**Tethered underwater inspection vehicle with camera, lights and gripper**

**Who needs it and why**
Fish farms, harbour crews and salvage teams need to look at nets and hulls, and pick up small objects, without a diver. One person launches it from a small boat.

**Market**
- 50 a year, middle price class

**Size and mass**
- At most 850 mm long with the gripper, 550 mm wide and 400 mm high
- At most 16 kg in air

**Work**
- 150 m depth (IP68), in sea or fresh water of 0 to 30 °C
- At least 40 N of forward thrust; within 10° of level while under way
- Brings up a load that weighs 1.5 kg in water
- Grips with at least 70 N at the tips, opens to at least 150 mm, and takes at most 5 s to open
- Keeps its grip without power
- Camera looks at least 75° up and 50° down, and sees the gripper's tips
- Own light on the working area

**Must fit**
- Tether: 300 V DC at up to 3 A, a data pair, a pilot pair and an earth core; 600 W on board
- The surface console cuts the supply when the pilot pair is opened or shorted; a leak or a pulled plug must cause this
- The tether's pulling grip ends in a shackle for a 10 mm hole
- M6 lifting eye
- Cable and sensor fittings with M10 × 1.5 thread

**Handling and service**
- Survives being hauled out by the eye or by the tether at twice its weight
- Slack tether must not be drawn into the horizontal propulsion
- Electronics can be reached with hand tools, their cables still connected

**Open**
- Layout, materials, processes and suppliers

---

## What 150 m and one pair of hands ask

At 150 m the sea presses with 15 bar, or 1.5 MPa. For hauling out I take 14.5 kg: 2 × 14.5 × 9.81 ≈ 280 N, at the eye or along the tether. The payload puts 15 N on the jaws, far ahead of the centre of mass. Only 600 W is available, and this limits the number of thrusters.

## An open frame around small dry rooms

Electronics, motors and lamps each get a round pressure housing. An open frame holds them, with foam high and metal low.

| Choice | Taken | Alternative | Why the alternative loses |
|---|---|---|---|
| Frame | 12 and 20 mm HDPE | 4 mm aluminium plates | About 1.65 litres of metal weigh 2.8 kg in water and need 3.5 litres more foam; HDPE carries itself |
| Buoyancy | Rigid foam | Hollow sealed float | A flat lid of 424 × 564 mm would take 359 kN |
| Thrusters | Four | Six, which could also trim pitch | 6 × 5 A × 24 V = 720 W |
| Jaw drive | Screw and push rod | Gear motor directly on the jaws | 70 N at 149 mm on two jaws is 21 N m; the 28 mm gear motor peaks at 0.85 N m |

## The dry hull and its heat

The tube is 110 mm outside with a 4 mm wall, 3.5 mm at the seals. Hoop stress there is 1.5 × 55 / 3.5 = 24 MPa, a tenth of the alloy's yield strength of 240 MPa. The long-tube buckling pressure is 2 × 69,000 / 0.91 × (4/106)³ = 8.1 MPa, five times the load. Each end has two O-rings squeezed by 20%.

The converter loses up to 67 W. A 12 mm aluminium bridge takes this to the wet rear cap: 67 W × 0.65 K/W = 44 K above the water, so about 74 °C in water of 30 °C.

## Thrust, and the pitch that remains

Each propeller is estimated to need 0.24 N m at 3000 rpm for 26 N. The shaft seals add 0.04 N m at depth, against the motor's rated 0.3 N m. That leaves only 7% on an estimate, so torque and winding temperature are to be measured at full thrust. Direct drive needs no gearbox. The sea pushes the shaft in with 1.5 × π/4 × 7.96² = 75 N, onto a solidly seated ball bearing. Two lip seals enclose an oil chamber.

All four nozzles are guarded at both mouths, with gaps of 7 mm at most. The nozzle's four arms alone would leave 27 mm, enough for a tether or a finger. Each guard costs about 2 N, which leaves 22 N per thruster. The horizontal pair gives 44 N ahead, or 22 N × 0.208 m = 4.6 N m of yaw.

These thrusters stand on tall uprights, and the tether's eye lies level with their thrust. If they stood 62 mm lower, their metal would right the vehicle with 5.8 N m, but they would push 72 mm below the middle of the frontal area, and 44 N would tilt it by 33°. Raised, their nozzles draw that middle up by about 3 mm, and a lever of 13 mm remains. The righting moment is at most 14.5 × 9.81 × 0.037 = 5.3 N m, so full ahead tilts the vehicle by about 6°: 44 × 0.013 / 5.3 = 0.11.

The floor is cut away under both vertical jets. With its other windows alone it would stop about 70% of them, and the vehicle would rise with only 13 N. Now it stops about 3%: the vehicle dives with 44 N and rises with about 43 N. The floor's middle strip and front rails, taken alone at 900 MPa, let the jaws' tips sink by about 6 mm under 15 N.

## A view that covers the jaws

The tips lie 160 mm below the camera's pivot and 216 mm ahead of it, 37° down. A micro servo tilts the camera from 90° up to 60° down. Its 44-tooth gear drives a 32-tooth wheel, so 150° of tilt takes 109° of servo travel. That leaves 0.18 × 32/44 = 0.13 N m. Two 10 W lamps dip by 20°.

## A grip that stays shut

An M6 × 1 screw pulls the rod with 1380 N at 0.73 N m. Each jaw gets half, on an arm of 18.5 mm at mid-stroke, its weakest point: 690 × 18.5 / 149 = 86 N at the tip, about 80 N after friction. The fine thread holds itself when power fails.

Two thrust bearings keep this force off the gearbox's shaft. Two keys on the nut take the screw's torque and the jaws' twist, 3.7 N m in all: 213 N on a 2.3 × 4.7 mm flank is 20 MPa. Disc springs cushion both ends of the stroke.

The 13.5 mm stroke swings each jaw by 40°, parts the tips by about 180 mm, and takes 13.5 / 3.67 = 3.7 s. The payload tips the barrel about the front of its bed: 15 × 203 / 36 = 85 N in the strap.

## Materials and processes at 50 a year

No moulds or dies pay at this volume.

| Pieces | Material | Process | What it asks of the shape |
|---|---|---|---|
| Plates, saddles, stern post | HDPE | Routed, edges drilled | Relieved corners at tabs and mortises |
| Thruster supports, keel post | HDPE, 20 mm | Milled | Tube seat cut straight through |
| Float | Rigid foam | Milled, drilled, painted | Cutter radii inside |
| Hull parts, cans, bearing shields, caps, lamps, barrel, screw carrier, float inserts | 6061-T6 | Turned, then drilled or milled | Round seats and seals |
| Tray, lamp brackets | 5052-H32 | Laser cut, bent | One thickness, open bends |
| Heat bridge, lifting bar, camera frame, gripper head, jaws, clamp | 6061-T6 | Milled | Access for the cutter |
| Nozzles, propellers, guards, camera mount | PA12 | Powder printed | Free curves, no draft |
| Shafts, lead screw, rod, jaw pin | 316 | Turned; propeller shafts also ground and chromed | Round sections, with flats milled on the rod |
| Drive nut | Phosphor bronze | Turned, keys milled | Keys in one piece with the nut |
| Sleeves and bushes; small gears | Acetal | Turned; hobbed | Plain sections |
| Slide blocks | Phenolic laminate | Milled | Layers lie flat |
| Ballast | 316 | Laser cut | Flat plates |

Frame screws run into steel barrel nuts, so no thread is cut in HDPE. The float has 1 mm of room on each side: a drop of 20 K shrinks the 426 mm deck by about 1.3 mm.

I buy the dome, motors, drivers, bearings, seals, camera, converter, computer, modem and fittings. The control board is made to order.

## Cables, closing up and service

Seven cables enter the rear cap beside the tether socket, depth sensor and test plug. Most run aft under the deck, in notches of the saddles. The socket's earth pin mates first and its pilot pins part first. Leak probes at both ends of the hull short the pilot loop.

Thrusters, lamps and gripper are closed on the bench. Floor, uprights, horizontal thrusters and gripper come first, then one side, the deck and the other side, then vertical thrusters and lamps. The bare chassis is screwed to the stern post and plugged in. The tube slides on from the front, and the float goes on last.

For service the float and the test plug come off, the saddles are slackened and four screws removed. The tube then draws off forward, and the chassis stays in place with its cables.

## Check against the brief

| Target | Verdict |
|---|---|
| 50 a year, middle price | Processes suit the volume; not costed |
| 850 × 550 × 400 mm | Met: about 751 × 456 × 330 over jaws, screw heads and eye |
| 16 kg | Met by estimate: the trim balance gives 14.5 kg, and 14.9 kg with the ballast for the sea, above the program's estimate of 12.2 kg; to be weighed |
| 150 m, IP68 | Tube met by calculation; all housings and seals to be pressure tested |
| Sea and fresh water | Fresh water met with the four ballast plates fitted; for the sea two more come in the box, with two M4 × 55 bolts that hold all six. The program's parts list has only what is fitted, so this kit must still be added to it. A zinc anode guards the hull; corrosion of the other housings to be tested |
| 0 to 30 °C | Converter temperature to be tested |
| 40 N ahead | 44 N estimated, with guards at both mouths; to be tested |
| Within 10° of level | Met by estimate with empty jaws, at about 6° at full ahead; to be tested. Missed with more than about 0.25 kg in them. Whether the 10° must also hold with a load is a question for the buyer; if so, a weight that shifts aft has to be worked out, which the model doesn't have |
| Bring up 1.5 kg | Met by estimate, to be tested: the load tips the vehicle about 39° nose down, where 43 N × cos 39° = 33 N still lifts against 15 N. The tether can haul it up too, but tips it further, as it pulls at the stern |
| 70 N grip, 150 mm, 5 s | About 80 N, to be tested; 180 mm and 3.7 s, met |
| Grip without power | Met by the self-locking thread: its lead angle is 3.4°, and even a friction coefficient of 0.1 holds up to 5.7° |
| Camera 75° up, 50° down, tips in view | Met: 90° and 60°; tips at 37° |
| Light | Missed at the shut jaws' tips: they lie 40° off each lamp's axis, and the direct beam ends at about 37° in water. The lamps must dip further: at 35° these tips would lie about 31° off each axis, inside the beam. The room for lamps and cables under the float has to be checked at that angle before release. Then to be tested in murky water |
| 300 V, 3 A, 600 W | Met: all loads take 23 A × 24 V = 552 W of the converter's 600 W; with its loss the tether carries (552 + 67) / 300 = 2.1 A |
| Cut-off on a leak or pulled plug | Pilot pins and leak probes are provided for the hull; to be tested. Thrusters, lamps and gripper, at 24 V or less, have no probes. Must a leak there cut the supply too? If the buyer says so, each of these housings needs a probe |
| M6 eye, M10 fittings, 10 mm shackle hole | Met |
| Twice its weight | The eye is rated at 75 kg; the frame is to be proof loaded with 300 N, as the sea's ballast raises the load to 2 × 14.9 × 9.81 = 292 N |
| Slack tether | Guards cover both mouths of both horizontal thrusters, with gaps of 7 mm at most, less than the tether; to be tested |
| Service | Met for the electronics in the hull; the thrusters' drivers are sealed in their cans. May a thruster be exchanged whole? The buyer is to say |

design.py (build123d, millimetres) builds the pieces and their assembly, and ends with product, the parts list, where each made piece names the folder of its shop programs. Its other words: bodies: what moves as one, the first standing still; joins: how the copies of a body hold; joints: a tree, each at 0 in the pose drawn; loops: pins that close a linkage; couples: gears, screws, belts and cables; cables: drawn only; order: each copy with the way it comes from, and how far; show: about six seconds of the product at work; carries: the load of its use; yearly: how many are made in a year; spec: the ratings, loads, sizes and flows of such a product; drives: what moves each axis; tools: tool points with their payload; balances: it walks, flies, swims or balances. Part 1 of 4:

FILE: design.py
"""Qianxun R150: a tethered underwater vehicle with four thrusters, a tilting dome camera, two lamps and a gripper. It faces -y."""

import functools
import math

from build123d import *


# ---------------------------------------------------------------- frame
SHEET, THICK_SHEET = 12, 20
INNER = 213  # from the centre plane to each side plate
DECK_Z = 212
DECK_TOP = DECK_Z + SHEET
BOW, STERN = -282, 282  # ends of deck and float
KEEL_BOW, KEEL_STERN = -195, 232  # ends of the side plates on the floor
SIDE_TOP, SIDE_NOSE = 293, 294
SIDE_WINDOW_LOW, SIDE_WINDOW_HIGH, PILLAR = 36, 200, 22
RAIL_TIP = (36, -262)
FRONT_WINDOW = [(181, -164, 5), (181, 27, 8), (40, -152, 5), (40, -220, 5)]
SMALL_WINDOW = [(31, -116, 14), (112, -6, 5), (31, 37, 8)]
REAR_WINDOWS = [(101, 172, 162, 80)]  # x, y, width, length
JET_WINDOWS = [(166.5, 0, 77, 82)]  # the vertical thrusters blow down through them
UPPER_WINDOWS = [[(-106, 236, 8), (-106, 276, 8), (-190, 270, 60), (-268, 236, 4)], [(106, 236, 8), (272, 236, 8), (272, 277, 24), (106, 277, 8)]]  # in the side plates, beside the float
DECK_SLOT, DECK_SLOT_ENDS = 68, (-190, 260)  # the hull lies in it
DECK_WINDOWS = [(139, -145, 102, 134), (139, 166, 102, 176)]
THRUSTER_HOLE = 52  # radius of the deck's opening under each vertical nozzle
LAMP_SLOT_Y = -241
CROSS_Y, CROSS_H = 109, 58
CROSS_WINDOW = (76, 30)
SUPPORT_L, STAND_Y, BLOCK_Z = 95, 14, 78
BAND_AT, BAND_SLOT, BAND_DROP = (18, 77), (17, 7), 30  # hose clamps along a support; their slot, and its distance from the can's axis
SUPPORT_BOLTS = (34, 61)
STAND_WINDOW, STAND_WINDOW_Z = (60, 48), 60
POST_Y, POST_L, POST_BOLTS = -3, 48, (8, 40)
POST_WINDOW, POST_WINDOW_Z = (78, 24), 72
STERN_FOOT, STERN_BOLTS, STERN_NOSE, STERN_SCREWS = 132, (148, 216), 32, (-7, 7)  # the stern post, and its screws' heights over the hull's axis
TETHER_EYE_Y, TETHER_EYE_D, TETHER_EYE_RIM = 256, 10, 16  # for the shackle of the tether's mesh grip, level with the surge thrust and aft of the guards
NUT_D, NUT_IN, EDGE_HOLE = 8, 11, 24  # barrel nuts, their distance from the plate's edge, and the depth of the screw's hole
NUT_FOOT = 4  # from a nut's thread to its plain end, which stands on the floor of its pocket
NUT_HOLE = NUT_D + 0.2
WASHER_T = 1  # captive washers, three diameters wide, under the heads that bear on plastic
LARGE_WASHER = {3: (3.2, 9, 0.8), 5: (5.3, 15, 1)}  # ISO 7093, loose ones under the saddles' bolts and nuts and the lamp brackets' nuts
SUNK_D, SUNK = 12.5, 3.5  # counterbores under the bottom plate
TAB_L, TAB_DEPTH, TAB_PLAY, DOG_BONE = 16, 11, 0.2, 3.1  # tabs and mortises locate the plates
BOTTOM_TABS, DECK_TABS, CROSS_TABS, SUPPORT_TABS = (-96, 117), (-176, 176), (-150, 150), (14, 81)
POST_TAB, STERN_TAB = sum(POST_BOLTS) / 2, sum(STERN_BOLTS) / 2
BOTTOM_BOLTS = (-142, -50, 65, 170)
DECK_BOLTS = (-232, -120, 120, 232)
CROSS_BOLTS, CROSS_BOLT_Z = (-50, 50), 44
TIGHT = 0.02  # holes for pressed pins are reamed this much under
CLEAR = {2: 2.4, 3: 3.4, 4: 4.5, 5: 5.5, 6: 6.6}
PITCH = {2: 0.4, 3: 0.5, 4: 0.7, 5: 0.8, 6: 1, 10: 1.5}
BALLAST, BALLAST_AT, BALLAST_BOLTS, BALLAST_COUNT = (92, 45, 6), (0, 68.5), (-30, 30), 4  # for fresh water; at sea two more from the box, on its bolts M4 x 55

# ---------------------------------------------------------------- float
FLOAT_TOP, FLOAT_BOW_TOP, FLOAT_STERN_TOP, FLOAT_FLAT = 304, 281, 297, 112
FLOAT_HALF, FLOAT_EDGE, FLOAT_CORNER = INNER - 1, 5, 7  # the gap takes its coat, and the deck's shrinking in cold water
WELL_R, WELL_LIP = 90, 18  # the cut-outs over the vertical thrusters
NOTCH, NOTCH_Y, NOTCH_MOUTH, NOTCH_CORNER = 62, -200, 20, 14
ARCH_R, ARCH_Z, ARCH_EDGE = 29, 242, 3
EYE_SLOT = (21, 188, 6.5)
FLOAT_WALL, HOLLOW_CORNER = 10, 11  # the flooded room for hull, saddles and cables
FLOAT_CEILING, HIGH_ROOM, END_CEILING = 291, (-150, 175), 286  # its ceiling steps down with the crown, and leaves a roof of 12 to 17
PIER, PIER_AT = (30, 20), (78, 139)  # two piers carry the after roof on the deck
VENT_D, VENT_DROP, STERN_VENTS = 8, 3, (-150, 0, 150)  # air leaves at both ends of each level of the ceiling
BOW_WALL, BAY_CEILING, BAY_STEP_Y, BAY_HIGH = 20, 274, -232, 280  # the bays for the lamps
TUNNEL_R = 58
INSERT_X, INSERT_Y = 196, (-262, 265)
INSERTS = [(s * INSERT_X, y) for s in (-1, 1) for y in INSERT_Y]
INSERT_D, INSERT_L, INSERT_PAD = 14, 20, 15
FLOAT_HOLE = 7.5  # the deck slides under the float's screws as it warms and cools
BAR, BAR_TOP = (16, 178, 20), 299

# ---------------------------------------------------------------- hull
HULL_Z, HULL_D, HULL_BORE, HULL_L = 194, 110, 102, 290
RING_Y, RING_D, RING_T = -225, 128, 8
FLANGE_Y, FLANGE_T, FLANGE_BORE = RING_Y + RING_T, 13, 74
HULL_Y = FLANGE_Y + FLANGE_T
CAP_Y, CAP_T, CAP_FLOOR = HULL_Y + HULL_L, 10, 12
HULL_SEAL, SPIGOT_L, SPIGOT_BORE = 103, 22, 84
HULL_MOUTH, MOUTH_L = 104.4, 7.4  # wider than the O-rings, so that the screws' holes can't cut them on the way in
HULL_CORD, HULL_GROOVES, HULL_GROOVE_W = 2.5, (10, 15.5), 3.3
HULL_RING = HULL_SEAL - 1.6 * HULL_CORD  # root of the grooves: the rings are squeezed 20%
HULL_SCREWS, HULL_SCREW_AT = (8, 172, 225, 315), 4.5  # a driver passes over the thrusters; on bare seats, they earth tube and flange
PRY_R, PRY_W = HULL_MOUTH / 2 + 0.2, 2.5  # a slot in the rear cap's rim behind each screw, where a blade starts the tube
DOME_R, DOME_WALL, DOME_RIM, DOME_RIM_T, DOME_Y = 40, 4, 92, 5, -239
DOME_SEAL = 80
RING_PCD, RING_SCREWS = 101, [17 + 60 * k for k in range(6)]
RING_STEP_D, RING_STEP, RING_SUNK_D, RING_SUNK = 114, 1, 8.2, 2
PORT_PCD, PORTS = 72, [18 + 36 * k for k in range(10)]  # M10 x 1.5 penetrator ports
PORT_D, PORT_L, PENETRATOR_H, CABLE_D = 10, 9, 13, 6
SADDLE_Y, SADDLE_BOLT, SADDLE_EAR, LOWER_EAR, SADDLE_R, SADDLE_BOLT_L = (-65, 65), 79, 18, 11, 68, 55
SADDLE_GAP = 0.25  # from the hull's axis to each ear: drawn home, the ears stop the bolts and leave the lower saddle stretched 0.5%
CABLE_LANES, LANE_Z = (93, 100, 107), DECK_Z - 4.5
TRAY_T, TRAY_W, TRAY_NECK, TRAY_DROP, TRAY_BEND = 3, 90, 40, 24, 3
CAP_INSIDE, CAP_OUTSIDE = CAP_Y + CAP_T - CAP_FLOOR, CAP_Y + CAP_T
TRAY_FRONT, TRAY_REAR = -174, 46
TRAY_BOLTS, TRAY_BOLT_DROP, TRAY_SCREWS = (-11, 11), 17, (24, 46)  # for the camera's mount; pitch of the screws into the heat bridge
EARTH_RISE, EARTH_WASHER, EARTH_EYE = 14, 0.5, 0.8  # the earth screw in the rear cap
ANODE, ANODE_AT = (16, 13), (16, -12)  # on the rear cap's outer face
SOCKET_NECK, SOCKET_H, SHROUD, SHROUD_DEPTH, SOCKET_KEY, SOCKET_TAIL = 15.5, 26, 12, 12, (2, 1.2), 18  # the tether's inlet
CONTACT_D, CONTACT_R, EARTH_PIN = 1.5, 4, 10.5  # the earth pin stands in the middle, and mates first
CONTACTS = {"plus": (0, 8), "minus": (300, 8), "data 1": (240, 8), "data 2": (180, 8), "pilot 1": (120, 5.5), "pilot 2": (60, 5.5)}  # angle, length: the pilot pins part first
PCB_T = 1.6
BOARD, BOARD_CORNER, BOARD_Y, BOARD_HOLES = (80, 128), 3, -22, (71, 119)  # control board
PLUGS = {"left heave": (-22.5, 57), "left surge": (-7.5, 57), "right surge": (7.5, 57), "right heave": (22.5, 57), "left lamp": (-30, 34), "depth": (-11, 34), "gripper": (11, 34),
         "right lamp": (30, 34), "supply": (0, -56), "computer": (-20, -57.5), "servo": (20, -57), "bow leak": (32, -46), "stern leak": (34, 46), "pilot": (-34, 46),
         "compass": (-31, -51)}  # sockets on the board
COMPUTER_Y, COMPUTER_HOLES = -134, (34, 34)
MODEM_Y, MODEM_HOLES = -134, (54, 38)
BRICK, BRICK_Y, BRICK_HOLES = (58, 61, 13), 16, (48.3, 50.8)  # half-brick converter
BRIDGE_T, BLOCK_W, BLOCK_L, BLOCK_ENDS = 12, 40, 28, (-24, 7)  # the converter's way to the rear cap: a plate, and a block on the cap
BRIDGE_SCREWS = [(x, z) for x in (-12, 12) for z in (-19.5, 2)]
PROBE, PROBE_DROPS, COMPASS, COMPASS_RISE = (24, 8, 3), (39, 45), (20, 10, 4), 39  # leak probes at bow and stern, and the compass

# ---------------------------------------------------------------- camera
FRAME, FRAME_BACK, FRAME_WINDOW = (44, 40, 7), 3, (26, 24, 4)
CAMERA_BOARD, CAMERA_HOLES, CAMERA_SOCKET = 38, 34, (12, 5, 8)
MODULE, WHEEL_TEETH, DRIVER_TEETH, GEAR_W, GEAR_HUB, BACKLASH = 0.8, 32, 44, 3, 0.6, 0.1
GEAR_CENTRES, GEAR_RISE = MODULE * (WHEEL_TEETH + DRIVER_TEETH) / 2, 12
SERVO_DY, SERVO_DZ = GEAR_CENTRES * math.cos(math.radians(GEAR_RISE)), GEAR_CENTRES * math.sin(math.radians(GEAR_RISE))
GEAR_PIN, DOWEL_HOLE, SPLINE_D, SPLINE_IN, SPLINE_WEB = 8, 5.5, 4.8, 2.5, 1.5
GEAR_X = FRAME[0] / 2 + GEAR_HUB
SERVO_TOP, SERVO_EARS = 13.8, (-19.2, 8.6)
SERVO_X = SERVO_TOP - GEAR_X - SPLINE_IN
PIVOT_D, PIVOT_L, ARM_T, ARM_PLAY = 4, 8, 3, 0.5  # both screws' shoulders seat on the camera frame, the left one through the wheel
MOUNT_T = 4
TILT = (-90, 60)

# ---------------------------------------------------------------- screwed caps of cans and barrel
CAP_LAND, CAP_RELIEF, CAP_L, CAP_CORD, CAP_GROOVE = 7, 2, 15, 2, (2, 4.7)
CAP_STEP, CAP_PLATE = 0.5, 10  # the seal bore is this much wider than the thread; the plate that takes the penetrator
SPANNER_HOLE, SPANNER_IN = (3, 3.5), 5.5  # two holes in each cap for a pin spanner, and their distance from its rim

# ---------------------------------------------------------------- thrusters, along z from the tail's face
HEAVE_X, HEAVE_Z = 169, 57
SURGE_X, SURGE_Y, SURGE_Z = 104, 8, 145
CAN_D, CAN_Z, CAN_THREAD = 46, (5, 150), 42
STATOR_D, STATOR_BORE, STACK, STACK_Z, ROTOR_BORE = 40, 25.5, 25, 104, 17
SHIELD_Z, SHIELD_BORE, SHIELD_SCREWS, SHIELD_HOLE = 87, 15, 14, (14.5, 6)
BEARING, BEARING_Z, WAVE_T = (8, 19, 6), (91, 137), 0.8  # 698
SHAFT_D, SHAFT_STEP, SHAFT_END, PROP_THREAD = BEARING[0], 203, 215, 6
JOURNAL_D, PLATED_D, CHROME = SHAFT_D + 0.005, SHAFT_D - 0.04, 0.02  # k5 in the bearings; the seals' track is less over its chrome, so that the front bearing passes clear
TRACK_D = PLATED_D - 2 * CHROME  # the steel under the chrome
TRACK_END, HUB_SEAT = 181, 7  # beyond the hard-chromed track the shaft is thinner than the lips, which so miss the cross hole
NOSE_D, NOSE_Z, NOSE_SCREW_Z = 28, (155, 180), 160
LIP_SEAL, INNER_SEAL, SEAL_Z = (8, 20, 5), (8, 16, 5), (163, 174.5)  # each stands on a shoulder of its own
OIL_BORE, OIL_PLUG, OIL_Z = 17, (4, 5), 171  # the oil between them wets both lips, and shows a leak at its plug
OIL_SEAT, OIL_HEAD, OIL_CORD, OIL_ACCESS = 13.2, (8, 2.5), 1, 9  # the plug's head seats on a flat, over an O-ring, under a hole in the nozzle's hub
NOZZLE_D, NOZZLE_BORE, NOZZLE_Z, NOZZLE_SEAT = 93, 82, (177, 223), 18
GUARD_RINGS, GUARD_BAR, GUARD_SPOKES, GUARD_Z = (10.5, 19, 27.5, 36, 44.5), (1.4, 5), 8, (225, 232)  # over each nozzle's open mouth: gaps of 7, less than the tether
MOUTH_RINGS, MOUTH_Z = (23, 30, 37), (176.5, 182.5)  # the grating in its other mouth, printed with it: gaps under 6, clear of the oil plug's way
LUG_R, LUG_D, LUG_Z, LUG_L, LUG_PILOT, GUARD_FOOT, GUARD_SCREW = 48, 6.5, 224, 12, (2.3, 9), 8.5, (2.9, 16)  # four lugs on the nozzle take the guard's screws
PROP_D, PROP_PITCH, PROP_HUB, PROP_Z, DRIVE_PIN_Z = 80, 60, 26, (183, 205), 185
BLADE = [(9, 16, 3.6), (18, 22, 3.2), (27, 27, 2.6), (35, 27, 2.2), (41, 22, 2)]  # radius, chord, thickness
BAND_W, BAND_T = 9, 0.7

# ---------------------------------------------------------------- lamps, along z from the bezel's face
LAMP_X, LAMP_Y, LAMP_Z, LAMP_DIP = 143, -281, 236, 20
BEZEL_D, BEZEL_L, BEZEL_LIP, BEZEL_THREAD = 41, 15, 3, 36
GLASS_D, GLASS_T = 33, 4
LAMP_FACE = -BEZEL_LIP - GLASS_T
LAMP_D, LAMP_L, LAMP_BORE, LAMP_FLOOR = 32, 54, 26, -20
LAMP_PIVOT, LAMP_FLATS, LAMP_FLAT_Z, LAMP_PORT, LAMP_WIRE = -46, 30, -35, 7, 9
LAMP_FINS = (-24, -28, -32)
REFLECTOR_Z, REFLECTOR_RELIEF, REFLECTOR_THROAT, LED_ROOM = -18, 2, 15, 22  # the relief clears the LED's leads and solder
BEZEL_STEPS, BEZEL_GROOVE = (31, 35), (-4, -5.5, 0.6)
BRACKET_T, BRACKET_BEND, BRACKET_BASE, BRACKET_EAR, BRACKET_BOLTS = 2, 2, (-3, 19), 7, [(-6, 9), (6, 9)]
LAMP_PIVOT_Y, LAMP_PIVOT_Z = LAMP_Y - LAMP_PIVOT * math.cos(math.radians(LAMP_DIP)), LAMP_Z - LAMP_PIVOT * math.sin(math.radians(LAMP_DIP))

# ---------------------------------------------------------------- gripper, along z from its rear face
GRIP_Y, GRIP_Z = -127, 34
BARREL_D, BARREL_Z, BARREL_THREAD = 36, (3, 142), 32
MOTOR_Z, CARRIER_D = 84, 30.4
CARRIER_END, CARRIER_PLAY = BARREL_Z[1] - CAP_L, 0.2  # the front cap seats on the barrel, and leaves the carrier free
CARRIER_DOWEL, DOWEL_D, DOWEL_IN = (0, -12.7), 2.5, 5  # it clocks the carrier, and so the rod, to the front cap
THRUST, COLLAR_Z = (8, 16, 5), (91.2, 96)  # an F8-16M on each face of the screw's collar: the front one for shutting, the rear one for opening and the sea
SCREW_D, SCREW_Z, SET_SCREW_Z = 6, (87, 102.5, 129), sum(COLLAR_Z) / 2  # start and end of the journal, tip
BACK_WASHER = (10, 16, 0.2)  # a shim on the gearbox's boss, chosen to take up the two bearings' play
DRIVE_NUT_D, DRIVE_NUT_Z = 14, (107, 115, 123)
KEY_SPAN, KEY_W, KEY_L, KEY_ROOT, KEY_LEAD = 21, 6, 5, 2, 0.3  # two keys, in one piece with the nut, take the screw's torque and the twist that the jaws put on the rod
KEYWAY_SPAN, KEYWAY_W, KEYWAY_FLOOR = 26, KEY_W + 0.2, 105  # their ways in the carrier
STOP_SPRING, STOP_FLOOR = (7.2, 14, 0.8, 0.3), 103  # bore, outside, thickness, dish: two nested pairs of disc springs stop the nut in shutting
STOP_RING, STOP_ROOF = (10.2, 20, 1.1, 0.45), 138.3  # one larger disc spring stops it in opening
STOP_BORE, STOP_SLEEVE_END = STOP_RING[1] + 0.15, STOP_ROOF - 1.5  # the front cap centres that spring clear of the rod, and a sleeve keeps it there
ROD_D, ROD_Z, ROD_TONGUE, STROKE = 10, 117, 6, 13.5
ROD_FLAT, LOCK_Z = 4, 120  # a set screw on this flat clocks and locks the rod in its nut
CUP, CUP_Z = (10, 16, 4), 141.5
RETAINER_Z, RETAINER_D = (146, 156), 17
HEAD_Z, HEAD_H, HEAD_SLOT, HEAD_CHAMFER = 148, 28, 18, 1
HEAD_PLAN = [(14, 34), (26, 3), (26, -4), (10, -24)]  # from the jaws' pivots
HEAD_FLOOR = 19
HEAD_SCREWS, HEAD_SUNK, HEAD_TAP = (20, 11), 5, 6.8  # four M3 screws, sunk in the slot's floor, hold the head on the front cap
JAW_X, JAW_Z = 18.5, 182
JAW_Y = GRIP_Y - JAW_Z
PIN_D, PIN_Z = 6, JAW_Z - STROKE / 2
PIN_ENTRY = 5  # the pin's hole in the lower cheek lies so far behind its stroke: it goes in before the head is pushed home, and the cheeks then shut it in
JAW_T, JAW_HEEL, JAW_HUB, JAW_GAP, SLEEVE_D = 17.8, 18, 10, 6.4, 8
LEVER_T, LEVER_R, LEVER_SPREAD, LEVER_THROAT = (JAW_T - JAW_GAP) / 2, 26.3, 19, -13  # each jaw's lever is a fork
SLIDE_L, SLIDE_SLOT, SLIDE_ROOT, SLIDE_CORNER = 9, 10, 12.5, 2.2  # a block on the pin slides in that fork
JAW_ROOT = -58  # where the finger leaves the heel
JAW_OUTSIDE = [(-2.5, -114), (-11, -133), (-27, -146.4)]  # start of the hook, its middle, tip
JAW_INSIDE = [(-JAW_HUB, -104), (-15, -126), (-27.8, -145.6)]
FINGER_Y, FINGER_T = -28, 15
PRONG_Y, FORK_GAP, PRONG_T = -118, 8, 5
PAD_Y, PAD_T, PAD_SUNK = (-98, -38), 1.5, 1  # a rubber pad lies in each finger's inner flank
CLAMP_Y, CLAMP_W, CLAMP_WALL, CLAMP_BOLT, CLAMP_BASE_BOLT = -216, 14, 2.5, 30, 19
CLAMP_BASE_T, CLAMP_EAR = 8, 4
CLAMP_BED, CLAMP_BED_ENDS = 26, (-36, 76)  # the barrel's bed takes the moment of a load on the jaws
LINER_T, LINER_ARC = 1.5, 160
STRAP_R = BARREL_D / 2 + 0.8 * LINER_T  # with the ears drawn home, the liner is squeezed 20%

# ---------------------------------------------------------------- catalogue sizes of the gripper's motor and of the standoffs
GEAR_MOTOR_D = 28  # gearbox diameter
GEAR_MOTOR_MOTOR = 27.7  # motor diameter
GEAR_MOTOR_GEAR = 27  # gearbox length, longer with each stage
GEAR_MOTOR_CAN = 38  # motor length behind it
GEAR_MOTOR_SHAFT = 6  # shaft diameter
GEAR_MOTOR_FLAT = 5.5  # shaft thickness at the flat
GEAR_MOTOR_CUT = 12  # length of the flat
GEAR_MOTOR_E = 16  # shaft length from the front face
GEAR_MOTOR_BOSS = 16  # centring boss diameter
GEAR_MOTOR_BH = 2  # centring boss height
GEAR_MOTOR_PCD = 22  # bolt circle
GEAR_MOTOR_N = 4  # tapped holes
GEAR_MOTOR_MS = 3  # thread of the holes
GEAR_MOTOR_DEEP = 5  # depth of the holes
STANDOFF_M = 3  # both threads, major diameter
STANDOFF_PITCH = 0.5  # thread pitch
STANDOFF_L = 6  # length of the hexagon, the height that it gives
STANDOFF_STUD = 6  # stud length
STANDOFF_AF = 5.5  # width across flats
STANDOFF_DEPTH = 4.5  # female thread depth

UP = (Align.CENTER, Align.CENTER, Align.MIN)
DOWN = (Align.CENTER, Align.CENTER, Align.MAX)
CUT = Mode.SUBTRACT


# ================================================================ sketches and features that many pieces share
def shape(points, plane=Plane.XY, soften=fillet):
    """A polygon; a third number rounds that corner."""
    if sum(a[0] * b[1] - a[1] * b[0] for a, b in zip(points, points[1:] + points[:1])) < 0:
        points = points[::-1]
    with BuildSketch(plane) as sketch:
        Polygon(*[p[:2] for p in points], align=None)
        for x, y, size in (p for p in points if len(p) > 2):
            soften(sketch.vertices().sort_by_distance((x, y, 0))[0], size)
    return sketch.sketch


def section(*points):
    """Half the section of a turned piece, as (diameter, z); a third number chamfers that corner."""
    return shape([(p[0] / 2, *p[1:]) for p in points], Plane.XZ, chamfer)


def flipped(points):
    return [(-p[0], *p[1:]) for p in points]


def both_sides(points):
    return points + flipped(points)[::-1]


def corners(pitch, y=0):
    return [(sx * pitch[0] / 2, y + sy * pitch[1] / 2) for sy in (-1, 1) for sx in (-1, 1)]


def polar(radius, angle):
    return radius * math.cos(math.radians(angle)), radius * math.sin(math.radians(angle))


def facing(point, z, x=None):
    return Location(Plane(origin=point, x_dir=x, z_dir=z))


def drill(places, d, depth, point=False):
    """Holes down each place's -z; a blind one ends in the drill's point."""
    with Locations(*places):
        Cylinder(d / 2, depth, align=DOWN, mode=CUT)
        if point:
            with Locations((0, 0, -depth)):
                Cone(0, d / 2, 0.3 * d, align=DOWN, mode=CUT)


def tap(places, d, depth):
    """Blind tapped holes, drilled two pitches deeper."""
    drill(places, d, depth)
    drill(places, d - PITCH[d], depth + 2 * PITCH[d], point=True)


def radial(radius, z, angles):
    return [facing((*polar(radius, a), z), (*polar(1, a), 0)) for a in angles]


def barrel_nut_holes(edges, z0, z1):
    """For each (x, y, outward x, outward y) on a plate's edge: the screw's hole, and the barrel nut's blind pocket across it."""
    drill([(x - NUT_IN * u, y - NUT_IN * v, z1) for x, y, u, v in edges], NUT_HOLE, (z1 - z0) / 2 + NUT_FOOT)
    drill([facing((x, y, (z0 + z1) / 2), (u, v, 0)) for x, y, u, v in edges], CLEAR[4], EDGE_HOLE, point=True)


BONE_IN = 0.68 * DOG_BONE  # from each wall of an inside corner to the centre of its relief


def tabs(edges, z0, z1):
    """A tab at each (x, y, outward x, outward y) on a plate's edge, with a lead-in, and its root relieved for the router bit."""
    places = [Location((x, y), math.degrees(math.atan2(-u, v))) for x, y, u, v in edges]
    tab = shape(both_sides([(TAB_L / 2, -1), (TAB_L / 2, TAB_DEPTH, 1)]), soften=chamfer)
    with BuildSketch(Plane.XY.offset(z0)) as blanks:
        with Locations(*places):
            add(tab)
    extrude(blanks.sketch, z1 - z0, dir=(0, 0, 1))
    drill([place * Pos(s * (TAB_L / 2 + BONE_IN), BONE_IN, z1) for place in places for s in (-1, 1)], 2 * DOG_BONE, z1 - z0)


def mortises(sizes):
    """Through mortises for tabs of (x, y, width, length), with dog-bone corners."""
    with BuildSketch() as openings:
        for x, y, width, length in sizes:
            with Locations((x, y)):
                Rectangle(width + TAB_PLAY, length + TAB_PLAY)
                with GridLocations(width + TAB_PLAY - 2 * BONE_IN, length + TAB_PLAY - 2 * BONE_IN, 2, 2):
                    Circle(DOG_BONE)
    extrude(openings.sketch, SHEET, mode=CUT)


def spanner_holes(diameter, z, way):
    """Places of the two holes in a cap's face at z, which looks toward way."""
    return [facing((0, s * (diameter / 2 - SPANNER_IN), z), (0, 0, way)) for s in (-1, 1)]


def cap_spigot(thread, z, way):
    """Outline of a screwed cap from its shoulder at z: O-ring land, relief and fine thread."""
    land, root, relief = thread + CAP_STEP - 0.06, thread + CAP_STEP - 1.6 * CAP_CORD, thread - 1.6
    steps = [(land, 0), (land, CAP_GROOVE[0]), (root, CAP_GROOVE[0]), (root, CAP_GROOVE[1]), (land, CAP_GROOVE[1]), (land, CAP_LAND),
             (relief, CAP_LAND), (relief, CAP_LAND + CAP_RELIEF), (thread, CAP_LAND + CAP_RELIEF), (thread, CAP_L, 0.7)]
    return [(p[0], z + way * p[1], *p[2:]) for p in steps]


def cap_mouth(thread, z, way, bore):
    """Outline of the bore that takes a screwed cap, from the mouth at z inward."""
    seal, end = thread + CAP_STEP, CAP_L + 1
    steps = [(seal + 1, 0), (seal, 1.4), (seal, CAP_LAND + 0.5), (thread, CAP_LAND + 0.5), (thread, end), (thread + 0.3, end), (thread + 0.3, end + CAP_RELIEF), (bore, end + CAP_RELIEF, *[0.2] * (bore < thread - 1.9))]
    return [(p[0], z + way * p[1], *p[2:]) for p in steps]


# ================================================================ frame
SIDE_HOLES = ([(y, SHEET / 2) for y in BOTTOM_BOLTS] + [(y, DECK_Z + SHEET / 2) for y in DECK_BOLTS]
              + [(CROSS_Y + SHEET / 2, CROSS_BOLT_Z)] + [(0, BLOCK_Z + s) for s in SUPPORT_BOLTS])
FOOT_HOLES = ([(s * SURGE_X, STAND_Y + y) for s in (-1, 1) for y in SUPPORT_BOLTS] + [(0, POST_Y + y) for y in POST_BOLTS]
              + [(x, CROSS_Y + SHEET / 2) for x in CROSS_BOLTS] + [(0, y) for y in STERN_BOLTS])
SIDE_MORTISES = ([(y, SHEET / 2 - DOG_BONE, TAB_L, SHEET + 2 * DOG_BONE) for y in BOTTOM_TABS] + [(y, DECK_Z + SHEET / 2, TAB_L, SHEET) for y in DECK_TABS]
                 + [(0, BLOCK_Z + z, THICK_SHEET, TAB_L) for z in SUPPORT_TABS])
FOOT_MORTISES = ([(s * SURGE_X, STAND_Y + y, THICK_SHEET, TAB_L) for s in (-1, 1) for y in SUPPORT_TABS] + [(x, CROSS_Y + SHEET / 2, TAB_L, SHEET) for x in CROSS_TABS]
                 + [(0, POST_Y + POST_TAB, THICK_SHEET, TAB_L), (0, STERN_TAB, SHEET, TAB_L)])
CLAMP_HOLES = [(s * CLAMP_BASE_BOLT, CLAMP_Y) for s in (-1, 1)]
BALLAST_HOLES = [(BALLAST_AT[0] + x, BALLAST_AT[1]) for x in BALLAST_BOLTS]
SADDLE_HOLES = [(s * SADDLE_BOLT, y) for y in SADDLE_Y for s in (-1, 1)]
BRACKET_HOLES = [(s * LAMP_X + x, LAMP_PIVOT_Y + y) for s in (-1, 1) for x, y in BRACKET_BOLTS]
BOTTOM_EDGES = [(s * INNER, y, s, 0) for s in (-1, 1) for y in BOTTOM_BOLTS]
DECK_EDGES = [(s * INNER, y, s, 0) for s in (-1, 1) for y in DECK_BOLTS]
CROSS_EDGES = [(s * INNER, CROSS_BOLT_Z - SHEET, s, 0) for s in (-1, 1)] + [(x, 0, 0, -1) for x in CROSS_BOLTS]
SUPPORT_EDGES = [(x, 0, 0, -1) for x in SUPPORT_BOLTS]
POST_EDGES = [(x, 0, 0, -1) for x in POST_BOLTS]
STERN_EDGES = [(y, SHEET, 0, -1) for y in STERN_BOLTS]
SADDLE_TOP = BAR_TOP - BAR[2] - HULL_Z
SADDLE_EDGES = [(0, SADDLE_TOP, 0, 1)]
BLOCK_AXIS, STAND_AXIS, POST_AXIS = INNER - HEAVE_X, SURGE_Z - SHEET, HULL_Z - SHEET


def windows(sizes):
    """Openings that lighten a plate, on both sides of its middle."""
    for x, y, width, length in sizes:
        with BuildSketch() as pair:
            with Locations((x, y), (-x, y)):
                RectangleRounded(width, length, 14)
        extrude(pair.sketch, SHEET, mode=CUT)


def make_side_plate():
    """x runs aft and y up."""
    outline = [(KEEL_BOW, 0, 6), (KEEL_STERN, 0, 6), (SIDE_NOSE, 170, 90), (SIDE_NOSE - 6, SIDE_TOP, 42), (WELL_R, SIDE_TOP, 4), (WELL_R, DECK_TOP, 14),
               (-WELL_R, DECK_TOP, 14), (-WELL_R, SIDE_TOP, 4), (-195, 286, 240), (-288, 244, 36), (-SIDE_NOSE, 190, 90)]
    front = [(-PILLAR, SIDE_WINDOW_LOW, 10), (-PILLAR, SIDE_WINDOW_HIGH - 8, 10), (-254, SIDE_WINDOW_HIGH, 8), (-254, 178, 30), (-177, SIDE_WINDOW_LOW, 8)]
    ear = (CROSS_Y - 10, CROSS_Y + SHEET + 10, SHEET + CROSS_H)  # for the cross member's screw
    rear = [(PILLAR, SIDE_WINDOW_LOW, 10), (ear[0], SIDE_WINDOW_LOW, 10), (ear[0], ear[2], 10), (ear[1], ear[2], 10), (ear[1], SIDE_WINDOW_LOW, 10),
            (216, SIDE_WINDOW_LOW, 10), (264, 170, 30), (264, SIDE_WINDOW_HIGH, 10), (PILLAR, SIDE_WINDOW_HIGH - 4, 10)]
    with BuildPart() as plate:
        extrude(shape(outline), SHEET)
        for window in (front, rear, *UPPER_WINDOWS):
            extrude(shape(window), SHEET, mode=CUT)
        mortises(SIDE_MORTISES)
        drill([(*p, SHEET) for p in SIDE_HOLES], CLEAR[4], SHEET)
    return plate.part


def make_bottom_plate():
    with BuildPart() as plate:
        extrude(shape(both_sides([(*RAIL_TIP, 20), (INNER, KEEL_BOW - 1), (INNER, KEEL_STERN)])), SHEET)
        for window in (FRONT_WINDOW, SMALL_WINDOW):
            extrude(shape(window), SHEET, mode=CUT)
            extrude(shape(flipped(window)), SHEET, mode=CUT)
        windows(REAR_WINDOWS + JET_WINDOWS)
        tabs([(s * INNER, y, s, 0) for s in (-1, 1) for y in BOTTOM_TABS], 0, SHEET)
        mortises(FOOT_MORTISES)
        holes = FOOT_HOLES + CLAMP_HOLES + BALLAST_HOLES
        drill([(*p, SHEET) for p in holes], CLEAR[4], SHEET)
        drill([facing((*p, 0), (0, 0, -1)) for p in holes], SUNK_D, SUNK)
        barrel_nut_holes(BOTTOM_EDGES, 0, SHEET)
    return plate.part


def make_deck():
    half = [(DECK_SLOT, DECK_SLOT_ENDS[1], 20), (DECK_SLOT, DECK_SLOT_ENDS[0], 10), (NOTCH + 0.5, NOTCH_Y - 6, 10), (NOTCH + 0.5, BOW, NOTCH_MOUTH),
            (LAMP_X - ARCH_R, BOW, ARCH_EDGE), (LAMP_X - ARCH_R, LAMP_SLOT_Y, 6), (LAMP_X + ARCH_R, LAMP_SLOT_Y, 6), (LAMP_X + ARCH_R, BOW, ARCH_EDGE), (INNER, BOW), (INNER, STERN, FLOAT_CORNER)]
    with BuildPart() as deck:
        extrude(shape(both_sides(half)), SHEET)
        with BuildSketch():
            with Locations(*[(s * INNER, 0) for s in (-1, 1)]):
                SlotCenterToCenter(2 * (INNER - HEAVE_X), 2 * THRUSTER_HOLE)
        extrude(amount=SHEET, mode=CUT)
        windows(DECK_WINDOWS)
        tabs([(s * INNER, y, s, 0) for s in (-1, 1) for y in DECK_TABS], 0, SHEET)
        drill([(*p, SHEET) for p in SADDLE_HOLES], CLEAR[5], SHEET)
        drill([(*p, SHEET) for p in INSERTS], FLOAT_HOLE, SHEET)
        drill([(*p, SHEET) for p in BRACKET_HOLES], CLEAR[3], SHEET)
        barrel_nut_holes(DECK_EDGES, 0, SHEET)
    return deck.part


def make_cross_member():
    with BuildPart() as member:
        with BuildSketch():
            Rectangle(2 * INNER, CROSS_H, align=(Align.CENTER, Align.MIN))
            with Locations((0, CROSS_H / 2)):
                RectangleRounded(*CROSS_WINDOW, 8, mode=CUT)
        extrude(amount=SHEET)
        tabs([(x, 0, 0, -1) for x in CROSS_TABS], 0, SHEET)
        barrel_nut_holes(CROSS_EDGES, 0, SHEET)
    return member.part


def cradle(length, axis, diameter, edges, feet, bands=()):
    """An upright of thick sheet whose top edge is hollowed for a tube that lies along x at the height axis."""
    with BuildPart() as support:
        Box(length, axis - math.sqrt(diameter**2 - (THICK_SHEET - 2) ** 2) / 2, THICK_SHEET, align=(Align.MIN, Align.MIN, Align.CENTER))
        drill([facing((length, axis, 0), (1, 0, 0))], diameter, length)
        for x in bands:
            with BuildSketch():
                with Locations((x, axis - BAND_DROP - BAND_SLOT[1] / 2)):
                    SlotOverall(*BAND_SLOT)
            extrude(amount=THICK_SHEET, both=True, mode=CUT)
        tabs([(x, 0, 0, -1) for x in feet], -THICK_SHEET / 2, THICK_SHEET / 2)
        barrel_nut_holes(edges, -THICK_SHEET / 2, THICK_SHEET / 2)
    return support.part


def make_thruster_block():
    return cradle(SUPPORT_L, BLOCK_AXIS, CAN_D, SUPPORT_EDGES, SUPPORT_TABS, BAND_AT)


def make_thruster_stand():
    with BuildPart() as stand:
        add(cradle(SUPPORT_L, STAND_AXIS, CAN_D, SUPPORT_EDGES, SUPPORT_TABS, BAND_AT))
        with BuildSketch():
            with Locations((SUPPORT_L / 2, STAND_WINDOW_Z)):
                RectangleRounded(*STAND_WINDOW, 14)
        extrude(amount=THICK_SHEET, both=True, mode=CUT)
    return stand.part


def make_keel_post():
    with BuildPart() as post:
        add(cradle(POST_L, POST_AXIS, HULL_D, POST_EDGES, [POST_TAB]))
        with BuildSketch():
            with Locations((POST_L / 2, POST_WINDOW_Z)):
                SlotOverall(*POST_WINDOW, rotation=90)
        extrude(amount=THICK_SHEET, both=True, mode=CUT)
    return post.part


STERN_HOLES = [facing((CAP_OUTSIDE + STERN_NOSE, HULL_Z + z, SHEET / 2), (1, 0, 0)) for z in STERN_SCREWS]


def make_stern_post():
    """x runs aft and y up. It anchors the tether by an eye at its after end, and carries the rear cap while the tube is off."""
    neck, chin, nape, crown = CAP_OUTSIDE + STERN_NOSE, HULL_Z - 22, HULL_Z - 18, HULL_Z + 14
    tail = [(TETHER_EYE_Y + TETHER_EYE_RIM, SURGE_Z + z, TETHER_EYE_RIM) for z in (-7, 14)]
    outline = [(STERN_FOOT, SHEET), (KEEL_STERN, SHEET), *tail, (neck, nape, 4), (neck, crown, 1), (CAP_OUTSIDE, crown, 1), (CAP_OUTSIDE, chin, 1), (CAP_OUTSIDE + 12, chin, 3.5)]
    window = [(144, 42, 8), (224, 42, 8), (240, 120, 8), (127, 156, 6)]
    with BuildPart() as post:
        extrude(shape(outline), SHEET)
        extrude(shape(window), SHEET, mode=CUT)
        tabs([(STERN_TAB, SHEET, 0, -1)], 0, SHEET)
        drill([(TETHER_EYE_Y, SURGE_Z, SHEET)], TETHER_EYE_D, SHEET)
        drill(STERN_HOLES, CLEAR[4], STERN_NOSE)
        barrel_nut_holes(STERN_EDGES, 0, SHEET)
    return post.part


def make_upper_saddle():
    lanes, notch = (CABLE_LANES[0] - 4.5, CABLE_LANES[-1] + 4.5), SADDLE_EAR - 9
    half = [(lanes[1] + 6, SADDLE_GAP, 3), (lanes[1] + 6, SADDLE_EAR), (lanes[1], SADDLE_EAR), (lanes[1], notch, 3.5), (lanes[0], notch, 3.5), (lanes[0], SADDLE_EAR),
            (DECK_SLOT - 4, SADDLE_EAR, 3.5), (DECK_SLOT - 4, 44, 20), (22, SADDLE_TOP, 10)]
    with BuildPart() as saddle:
        extrude(shape(both_sides(half)), THICK_SHEET / 2, both=True)
        Cylinder(HULL_D / 2, THICK_SHEET, mode=CUT)
        drill([facing((s * SADDLE_BOLT, SADDLE_EAR, 0), (0, 1, 0)) for s in (-1, 1)], CLEAR[5], SADDLE_EAR)  # the clamp's bolts run on through the deck
        barrel_nut_holes(SADDLE_EDGES, -THICK_SHEET / 2, THICK_SHEET / 2)
    return saddle.part


def make_lower_saddle():
    with BuildPart() as saddle:
        with BuildSketch() as plan:
            Circle(SADDLE_R)
            Rectangle(2 * SADDLE_BOLT + 22, 2 * LOWER_EAR)
            fillet(plan.vertices().filter_by(lambda v: abs(v.Y) > 1), 3.5)
            Circle(HULL_D / 2, mode=CUT)
            with Locations((0, -SADDLE_GAP)):
                Rectangle(4 * SADDLE_R, 2 * SADDLE_R, align=(Align.CENTER, Align.MIN), mode=CUT)
        extrude(amount=THICK_SHEET / 2, both=True)
        drill([facing((s * SADDLE_BOLT, 0, 0), (0, 1, 0)) for s in (-1, 1)], CLEAR[5], LOWER_EAR)
    return saddle.part


def make_lifting_bar():
    with BuildPart() as bar:
        with BuildSketch():
            RectangleRounded(*BAR[:2], 4)
        extrude(amount=-BAR[2])
        drill([(0, 0, 0)], 6, BAR[2])
        drill([(0, y, 0) for y in SADDLE_Y], CLEAR[4], BAR[2])
        drill([(0, y, 0) for y in SADDLE_Y], SUNK_D, BAR[2] - SHEET)
    return bar.part


def make_ballast_plate():
    with BuildPart() as plate:
        with BuildSketch():
            RectangleRounded(*BALLAST[:2], 6)
        extrude(amount=BALLAST[2])
        drill([(x, 0, BALLAST[2]) for x in BALLAST_BOLTS], CLEAR[4], BALLAST[2])
    return plate.part


# ================================================================ float
def float_crown():
    """The float seen from the side."""
    with BuildSketch(Plane.YZ) as crown:
        with BuildLine():
            Polyline((BOW, FLOAT_BOW_TOP), (BOW, DECK_TOP), (STERN, DECK_TOP), (STERN, FLOAT_STERN_TOP))
            TangentArc((FLOAT_FLAT, FLOAT_TOP), (STERN, FLOAT_STERN_TOP), tangent=(1, 0))
            TangentArc((-FLOAT_FLAT, FLOAT_TOP), (BOW, FLOAT_BOW_TOP), tangent=(-1, 0))
            Line((-FLOAT_FLAT, FLOAT_TOP), (FLOAT_FLAT, FLOAT_TOP))
        make_face()
    return crown.sketch


def float_well():
    """The room over the right vertical thruster, flared at the top."""
    lip = [(0, DECK_TOP - 1), (WELL_R, DECK_TOP - 1), (WELL_R, FLOAT_TOP, WELL_LIP), (WELL_R + WELL_LIP + 1, FLOAT_TOP), (WELL_R + WELL_LIP + 1, FLOAT_TOP + 1), (0, FLOAT_TOP + 1)]
    across = Plane.YZ.offset(HEAVE_X)
    with BuildPart() as well:
        revolve(shape(lip, across), Axis((HEAVE_X, 0, 0), (0, 0, 1)), 180)
        extrude(shape(both_sides(lip[1:-1]), across), WELL_R, dir=(1, 0, 0))
    return well.part


ROOM_SIDE, ROOM_FRONT, ROOM_REAR, PAD_X = FLOAT_HALF - FLOAT_WALL, NOTCH_Y + FLOAT_WALL, STERN - FLOAT_WALL, INSERT_X - INSERT_PAD
RIB = 7  # the outer side of each arch runs on as a rib
LAMP_BAY, OUTER_BAY = (NOTCH + FLOAT_WALL, LAMP_X + ARCH_R), (LAMP_X + ARCH_R + RIB, ROOM_SIDE)
FLOAT_BAYS = [([(s * x0, y, HOLLOW_CORNER), (s * x1, y, HOLLOW_CORNER), (s * x1, ROOM_FRONT + 2 * HOLLOW_CORNER), (s * x0, ROOM_FRONT + 2 * HOLLOW_CORNER)], ceiling)
              for (x0, x1), y, ceiling in ((LAMP_BAY, BOW + BOW_WALL, BAY_CEILING), (LAMP_BAY, BAY_STEP_Y, BAY_HIGH), (OUTER_BAY, INSERT_Y[0] + INSERT_PAD, BAY_HIGH)) for s in (-1, 1)]


def float_room(high=False):
    """The flooded room's plan, or that of its middle, where the ceiling is higher."""
    ring = WELL_R + FLOAT_WALL
    stern = [(ROOM_SIDE, INSERT_Y[1] - INSERT_PAD, HOLLOW_CORNER), (PAD_X, INSERT_Y[1] - INSERT_PAD, 8), (PAD_X, ROOM_REAR, HOLLOW_CORNER)]
    half = [(ROOM_SIDE, HIGH_ROOM[0] if high else ROOM_FRONT, HOLLOW_CORNER), (ROOM_SIDE, -ring, HOLLOW_CORNER), (HEAVE_X, -ring), (HEAVE_X, ring), (ROOM_SIDE, ring, HOLLOW_CORNER),
            *([(ROOM_SIDE, HIGH_ROOM[1], HOLLOW_CORNER)] if high else stern)]
    with BuildSketch(Plane.XY.offset(DECK_TOP)) as room:
        add(shape(both_sides(half)))
        with Locations((HEAVE_X, 0), (-HEAVE_X, 0)):
            Circle(ring, mode=CUT)
        with Locations(PIER_AT, *flipped([PIER_AT])):
            SlotOverall(*PIER, rotation=90, mode=CUT)
    return room.sketch


VENT_IN, VENT_L = HOLLOW_CORNER + VENT_D / 2 + 1, FLOAT_WALL + 2
VENTS = ([facing((s * FLOAT_HALF, y, z - VENT_DROP), (s, 0, 0)) for s in (-1, 1) for y, z in ((ROOM_FRONT + VENT_IN, END_CEILING), (HIGH_ROOM[0] + VENT_IN, FLOAT_CEILING), (HIGH_ROOM[1] - VENT_IN, FLOAT_CEILING))]
         + [facing((x, STERN, END_CEILING - VENT_DROP), (0, 1, 0)) for x in STERN_VENTS])


@functools.cache
def make_float():
    """Rigid closed-cell buoyancy foam, under a yellow polyurethane coat."""
    plan = both_sides([(NOTCH, NOTCH_Y, NOTCH_CORNER), (NOTCH, BOW, NOTCH_MOUTH), (FLOAT_HALF, BOW, FLOAT_CORNER), (FLOAT_HALF, STERN, FLOAT_CORNER)])
    with BuildPart() as cover:
        extrude(float_crown(), INNER, both=True)
        extrude(shape(plan), FLOAT_TOP + 1, mode=Mode.INTERSECT)
        add([float_well(), float_well().mirror(Plane.YZ)], mode=CUT)
        rim = [e for f in cover.faces() if abs(f.normal_at().Z) < 1e-3 and (abs(f.center().Y) > WELL_R + 1) for e in f.edges()]
        fillet([e for e in rim if e.center().Z > FLOAT_BOW_TOP - 1 or (abs(abs(e.center().Y) - WELL_R) < 0.1 and e.center().Z > DECK_TOP + 1)], FLOAT_EDGE)
        with BuildSketch(Plane.XZ.offset(-BOW)):  # lamp arches
            with Locations((LAMP_X, DECK_TOP), (-LAMP_X, DECK_TOP)):
                SlotCenterToCenter(2 * (ARCH_Z - DECK_TOP), 2 * ARCH_R, rotation=90)
        extrude(amount=-BOW_WALL - HOLLOW_CORNER, mode=CUT)
        fillet([e for e in cover.edges() if abs(e.center().Y - BOW) < 0.01 and abs(abs(e.center().X) - LAMP_X) < ARCH_R + 0.1 and e.center().Z < ARCH_Z + ARCH_R + 1], ARCH_EDGE)
        drill([facing((0, NOTCH_Y - 1, HULL_Z), (0, -1, 0))], 2 * TUNNEL_R, FLOAT_WALL + 2)
        extrude(float_room(), END_CEILING - DECK_TOP, mode=CUT)
        extrude(float_room(True), FLOAT_CEILING - DECK_TOP, mode=CUT)
        for bay, ceiling in FLOAT_BAYS:
            extrude(shape(bay, Plane.XY.offset(DECK_TOP)), ceiling - DECK_TOP, mode=CUT)
        with BuildSketch(Plane.XY.offset(FLOAT_TOP)):
            RectangleRounded(*EYE_SLOT)  # it also lets the air out of the room
        extrude(amount=DECK_TOP - FLOAT_TOP, mode=CUT)
        drill([facing((*p, DECK_TOP), (0, 0, -1)) for p in INSERTS], INSERT_D + 0.2, INSERT_L + 0.5)
        drill(VENTS, VENT_D, VENT_L, point=True)
    return cover.part


def make_float_insert():
    ribs = [p for z in (-5, -12) for p in ((INSERT_D, z), (INSERT_D - 2, z), (INSERT_D - 2, z - 3), (INSERT_D, z - 3))]  # keys for the epoxy
    with BuildPart() as insert:
        revolve(section((5, 0), (INSERT_D, 0, 0.5), *ribs, (INSERT_D, -INSERT_L, 0.5), (5, -INSERT_L)), Axis.Z)
    return insert.part


# ================================================================ hull, along z aft
def hull_spigot(z, way, bore):
    land = HULL_SEAL - 0.1
    grooves = [p for g in HULL_GROOVES for p in ((land, g), (HULL_RING, g), (HULL_RING, g + HULL_GROOVE_W), (land, g + HULL_GROOVE_W))]
    return [(p[0], z + way * p[1], *p[2:]) for p in [(HULL_MOUTH - 0.1, 0), (HULL_MOUTH - 0.1, MOUTH_L - 0.1, 0.4), (land, MOUTH_L - 0.1), *grooves, (land, SPIGOT_L, 1), (bore, SPIGOT_L, 0.5)]]


HULL_TAP = 6  # the radial screws' holes stay blind, outside the O-rings
RING_HOLES = [polar(RING_PCD / 2, -a) for a in RING_SCREWS]

PORT_HOLES = [polar(PORT_PCD / 2, -a) for a in PORTS]
CAP_TAPS = [(x, -z) for x, z in BRIDGE_SCREWS] + [(0, -EARTH_RISE)]
CAP_OUTER_TAPS = [(0, -z) for z in STERN_SCREWS] + [ANODE_AT]
RING_TAP, TRAY_TAP = 9.2, 8.1


def make_hull_tube():
    mouth = [(HULL_MOUTH + 0.6, 0), (HULL_MOUTH, 0.8), (HULL_MOUTH, MOUTH_L), (HULL_SEAL, MOUTH_L + 2), (HULL_SEAL, SPIGOT_L + 1), (HULL_BORE, SPIGOT_L + 2)]
    with BuildPart() as tube:
        revolve(section(*mouth, *[(d, HULL_L - z) for d, z in mouth[::-1]], (HULL_D, HULL_L, 0.5), (HULL_D, 0, 0.5)), Axis.Z)
        for z in (HULL_SCREW_AT, HULL_L - HULL_SCREW_AT):
            drill(radial(HULL_D / 2, z, HULL_SCREWS), CLEAR[3], 6)
    return tube.part


def make_front_flange():
    with BuildPart() as flange:
        revolve(section((FLANGE_BORE, 0, 0.5), (RING_D, 0, 0.5), (RING_D, FLANGE_T, 4), *hull_spigot(FLANGE_T, 1, FLANGE_BORE)), Axis.Z)
        with BuildSketch():  # groove of the dome's O-ring
            Circle(DOME_SEAL / 2 + HULL_GROOVE_W)
            Circle(DOME_SEAL / 2, mode=CUT)
        extrude(amount=0.8 * HULL_CORD, mode=CUT)
        tap([facing((*p, 0), (0, 0, -1)) for p in RING_HOLES], 4, RING_TAP)
        tap(radial(HULL_MOUTH / 2, FLANGE_T + HULL_SCREW_AT, HULL_SCREWS), 3, HULL_TAP)
    return flange.part


def make_dome_ring():
    mouth, rim = 2 * DOME_R + 1, DOME_RIM + 0.4
    with BuildPart() as ring:
        revolve(section((mouth, 0, 1), (RING_STEP_D, 0, 0.3), (RING_STEP_D, RING_STEP), (RING_D, RING_STEP, 2), (RING_D, RING_T, 0.5), (rim, RING_T, 0.5), (rim, RING_T - DOME_RIM_T), (mouth, RING_T - DOME_RIM_T)), Axis.Z)
        drill([(*p, RING_T) for p in RING_HOLES], CLEAR[4], RING_T)
        drill([facing((*p, 0), (0, 0, -1)) for p in RING_HOLES], RING_SUNK_D, RING_SUNK)
    return ring.part


def make_rear_cap():
    floor = CAP_T - CAP_FLOOR
    with BuildPart() as cap:
        revolve(section((0, CAP_T), (HULL_D, CAP_T, 1), (HULL_D, 0, 0.5), *hull_spigot(0, -1, SPIGOT_BORE), (SPIGOT_BORE, floor), (0, floor)), Axis.Z)
        drill([(*p, CAP_T) for p in PORT_HOLES], PORT_D, CAP_FLOOR)
        tap([facing((*p, floor), (0, 0, -1)) for p in CAP_TAPS], 4, TRAY_TAP)
        tap([(*p, CAP_T) for p in CAP_OUTER_TAPS], 4, TRAY_TAP)
        tap(radial(HULL_MOUTH / 2, -HULL_SCREW_AT, HULL_SCREWS), 3, HULL_TAP)
        with Locations(*[Rot(0, 0, a) * Pos(PRY_R, 0, 0) for a in HULL_SCREWS]):
            Box(HULL_D, HULL_D / 2, PRY_W, align=(Align.MIN, Align.CENTER, Align.MIN), mode=CUT)
    return cap.part


TRAY_TAPS = corners(BOARD_HOLES, BOARD_Y) + corners(COMPUTER_HOLES, COMPUTER_Y) + corners(MODEM_HOLES, MODEM_Y)
TRAY_HOLES = corners(TRAY_SCREWS, BRICK_Y)
TRAY_PLAN = [(TRAY_NECK / 2, TRAY_FRONT), (TRAY_NECK / 2, TRAY_FRONT + 14, 4), (TRAY_W / 2, TRAY_FRONT + 14, 6), (TRAY_W / 2, TRAY_REAR, 4)]
TRAY_WINDOW = (0, -98, 44, 20)  # the leads cross to the other side here


def make_tray():
    """Its top lies on z = 0."""
    outside = [(TRAY_FRONT, -TRAY_DROP), (TRAY_FRONT, 0, TRAY_BEND + TRAY_T), (TRAY_REAR, 0)]
    inside = [(TRAY_REAR, -TRAY_T), (TRAY_FRONT + TRAY_T, -TRAY_T, TRAY_BEND), (TRAY_FRONT + TRAY_T, -TRAY_DROP)]
    with BuildPart() as tray:
        extrude(shape(outside + inside, Plane.YZ), TRAY_W / 2, both=True)
        extrude(shape(both_sides(TRAY_PLAN)), -TRAY_DROP, mode=Mode.INTERSECT)
        with BuildSketch():
            with Locations(TRAY_WINDOW[:2]):
                RectangleRounded(*TRAY_WINDOW[2:], 6)
        extrude(amount=-TRAY_T, mode=CUT)
        drill([(*p, 0) for p in TRAY_TAPS], 3, TRAY_T)
        drill([(*p, 0) for p in TRAY_HOLES], CLEAR[4], TRAY_T)
        drill([facing((x, TRAY_FRONT, -TRAY_BOLT_DROP), (0, -1, 0)) for x in TRAY_BOLTS], 3, TRAY_T)
    return tray.part


BLOCK_FRONT, BRIDGE_UNDER = CAP_INSIDE - BLOCK_L, -TRAY_T - BRIDGE_T


def make_heat_bridge():
    """It carries converter and tray on the wet rear cap. With paste on both faces 0.65 K/W: 44 K above the water at the converter's worst loss, 67 W."""
    front, rear = BRICK_Y - BRICK[1] / 2 - 1, BRICK_Y + BRICK[1] / 2
    plan = [(BRICK[0] / 2, front, 3), (BRICK[0] / 2, rear, 3), (BLOCK_W / 2, BLOCK_FRONT - 3, 7), (BLOCK_W / 2, CAP_INSIDE)]
    low, high = BLOCK_ENDS
    side = [(front, -TRAY_T), (front, BRIDGE_UNDER), (BLOCK_FRONT, BRIDGE_UNDER), (BLOCK_FRONT, low), (CAP_INSIDE, low), (CAP_INSIDE, high), (BLOCK_FRONT, high), (BLOCK_FRONT, -TRAY_T)]
    with BuildPart() as bridge:
        extrude(shape(side, Plane.YZ), BRICK[0], both=True)
        extrude(shape(both_sides(plan)), -low, both=True, mode=Mode.INTERSECT)
        drill([(*p, -TRAY_T) for p in corners(BRICK_HOLES, BRICK_Y)], 3, BRIDGE_T)
        drill([(*p, -TRAY_T) for p in TRAY_HOLES], 4, BRIDGE_T)
        drill([facing((x, CAP_INSIDE, z), (0, 1, 0)) for x, z in BRIDGE_SCREWS], CLEAR[4], BLOCK_L)
    return bridge.part


def make_control_board():
    with BuildPart() as board:
        with BuildSketch():
            RectangleRounded(*BOARD, BOARD_CORNER)
        extrude(amount=PCB_T)
        drill([(*p, PCB_T) for p in corners(BOARD_HOLES)], 3.2, PCB_T)
    return board.part


# ================================================================ camera, about its pivot
MOUNT_BACK = TRAY_FRONT - DOME_Y
ARM_X = (-GEAR_X - GEAR_W - ARM_PLAY - ARM_T, FRAME[0] / 2 + ARM_PLAY)  # left faces of the two arms


def make_camera_mount():
    """A disc that centres the tray in the tube, two arms for the camera, and a wall for the servo."""
    disc = MOUNT_BACK - MOUNT_T
    arm = [(-8, 0, 4), (1, 8, 4), (21.6, -12.6, 4), (disc + 1, -12.6), (disc + 1, -20), (14, -20, 6)]
    with BuildPart() as mount:
        with BuildSketch(Plane.XZ.offset(-MOUNT_BACK)):
            Circle(HULL_BORE / 2 - 0.4)
            with Locations((16, 14)):
                RectangleRounded(30, 30, 8, mode=CUT)  # for the camera's and the servo's leads
            with Locations((-30, 14)):
                RectangleRounded(20, 24, 8, mode=CUT)
            with Locations((0, -HULL_BORE / 2)):
                Circle(5, mode=CUT)  # bilge notch
            with Locations(*[(x, -TRAY_BOLT_DROP) for x in TRAY_BOLTS]):
                Circle(CLEAR[3] / 2, mode=CUT)
        extrude(amount=MOUNT_T)
        for x in ARM_X:
            extrude(shape(arm, Plane.YZ.offset(x)), ARM_T)
        with BuildSketch(Plane.YZ.offset(SERVO_X)):
            add(shape([(SERVO_DY - 4.5, -7, 2), (disc + 1, -7), (disc + 1, 24), (SERVO_DY + 10, 30, 4), (SERVO_DY - 4.5, 30, 2)]))
            with Locations((SERVO_DY, SERVO_DZ - sum(SERVO_EARS) / 2)):
                Rectangle(12.9, 23.4, mode=CUT)
            with Locations(*[(SERVO_DY, SERVO_DZ - e) for e in SERVO_EARS]):
                Circle(0.85, mode=CUT)
        extrude(amount=6)
        drill([facing((FRAME[0], 0, 0), (1, 0, 0))], PIVOT_D + 0.25, 2 * FRAME[0])
    return mount.part


def make_camera_frame():
    """z points out of the dome."""
    with BuildPart() as frame:
        with BuildSketch(Plane.XY.offset(-FRAME_BACK)):
            RectangleRounded(*FRAME[:2], 2)
            RectangleRounded(*FRAME_WINDOW, mode=CUT)
        extrude(amount=FRAME[2])
        drill([(*p, FRAME[2] - FRAME_BACK) for p in corners((CAMERA_HOLES, CAMERA_HOLES))], CLEAR[2], FRAME[2])
        drill([facing((FRAME[0] / 2, 0, 0), (1, 0, 0))], 3, FRAME[0])
        drill([facing((-FRAME[0] / 2, GEAR_PIN, 0), (-1, 0, 0))], 2 - TIGHT, DOWEL_HOLE, point=True)
    return frame.part


def gear_outline(teeth):
    """Involute teeth of 20 degrees, one centred on +x."""
    pitch = MODULE * teeth / 2
    base, root, tip = pitch * math.cos(math.radians(20)), pitch - 1.25 * MODULE, pitch + MODULE
    involute = lambda r: math.tan(a := math.acos(min(base / r, 1))) - a
    half = lambda r: math.degrees((math.pi * MODULE / 2 - BACKLASH) / (2 * pitch) + involute(pitch) - involute(r))
    with BuildSketch() as gear:
        with BuildLine():
            for a in (360 * k / teeth for k in range(teeth)):
                for side in (-1, 1):
                    ThreePointArc(*[polar(r, a + side * half(r)) for r in (root, pitch, tip)])
                ThreePointArc(polar(tip, a - half(tip)), polar(tip, a), polar(tip, a + half(tip)))
                Line(polar(root, a + half(root)), polar(root, a + 360 / teeth - half(root)))
        make_face()
    return gear.sketch
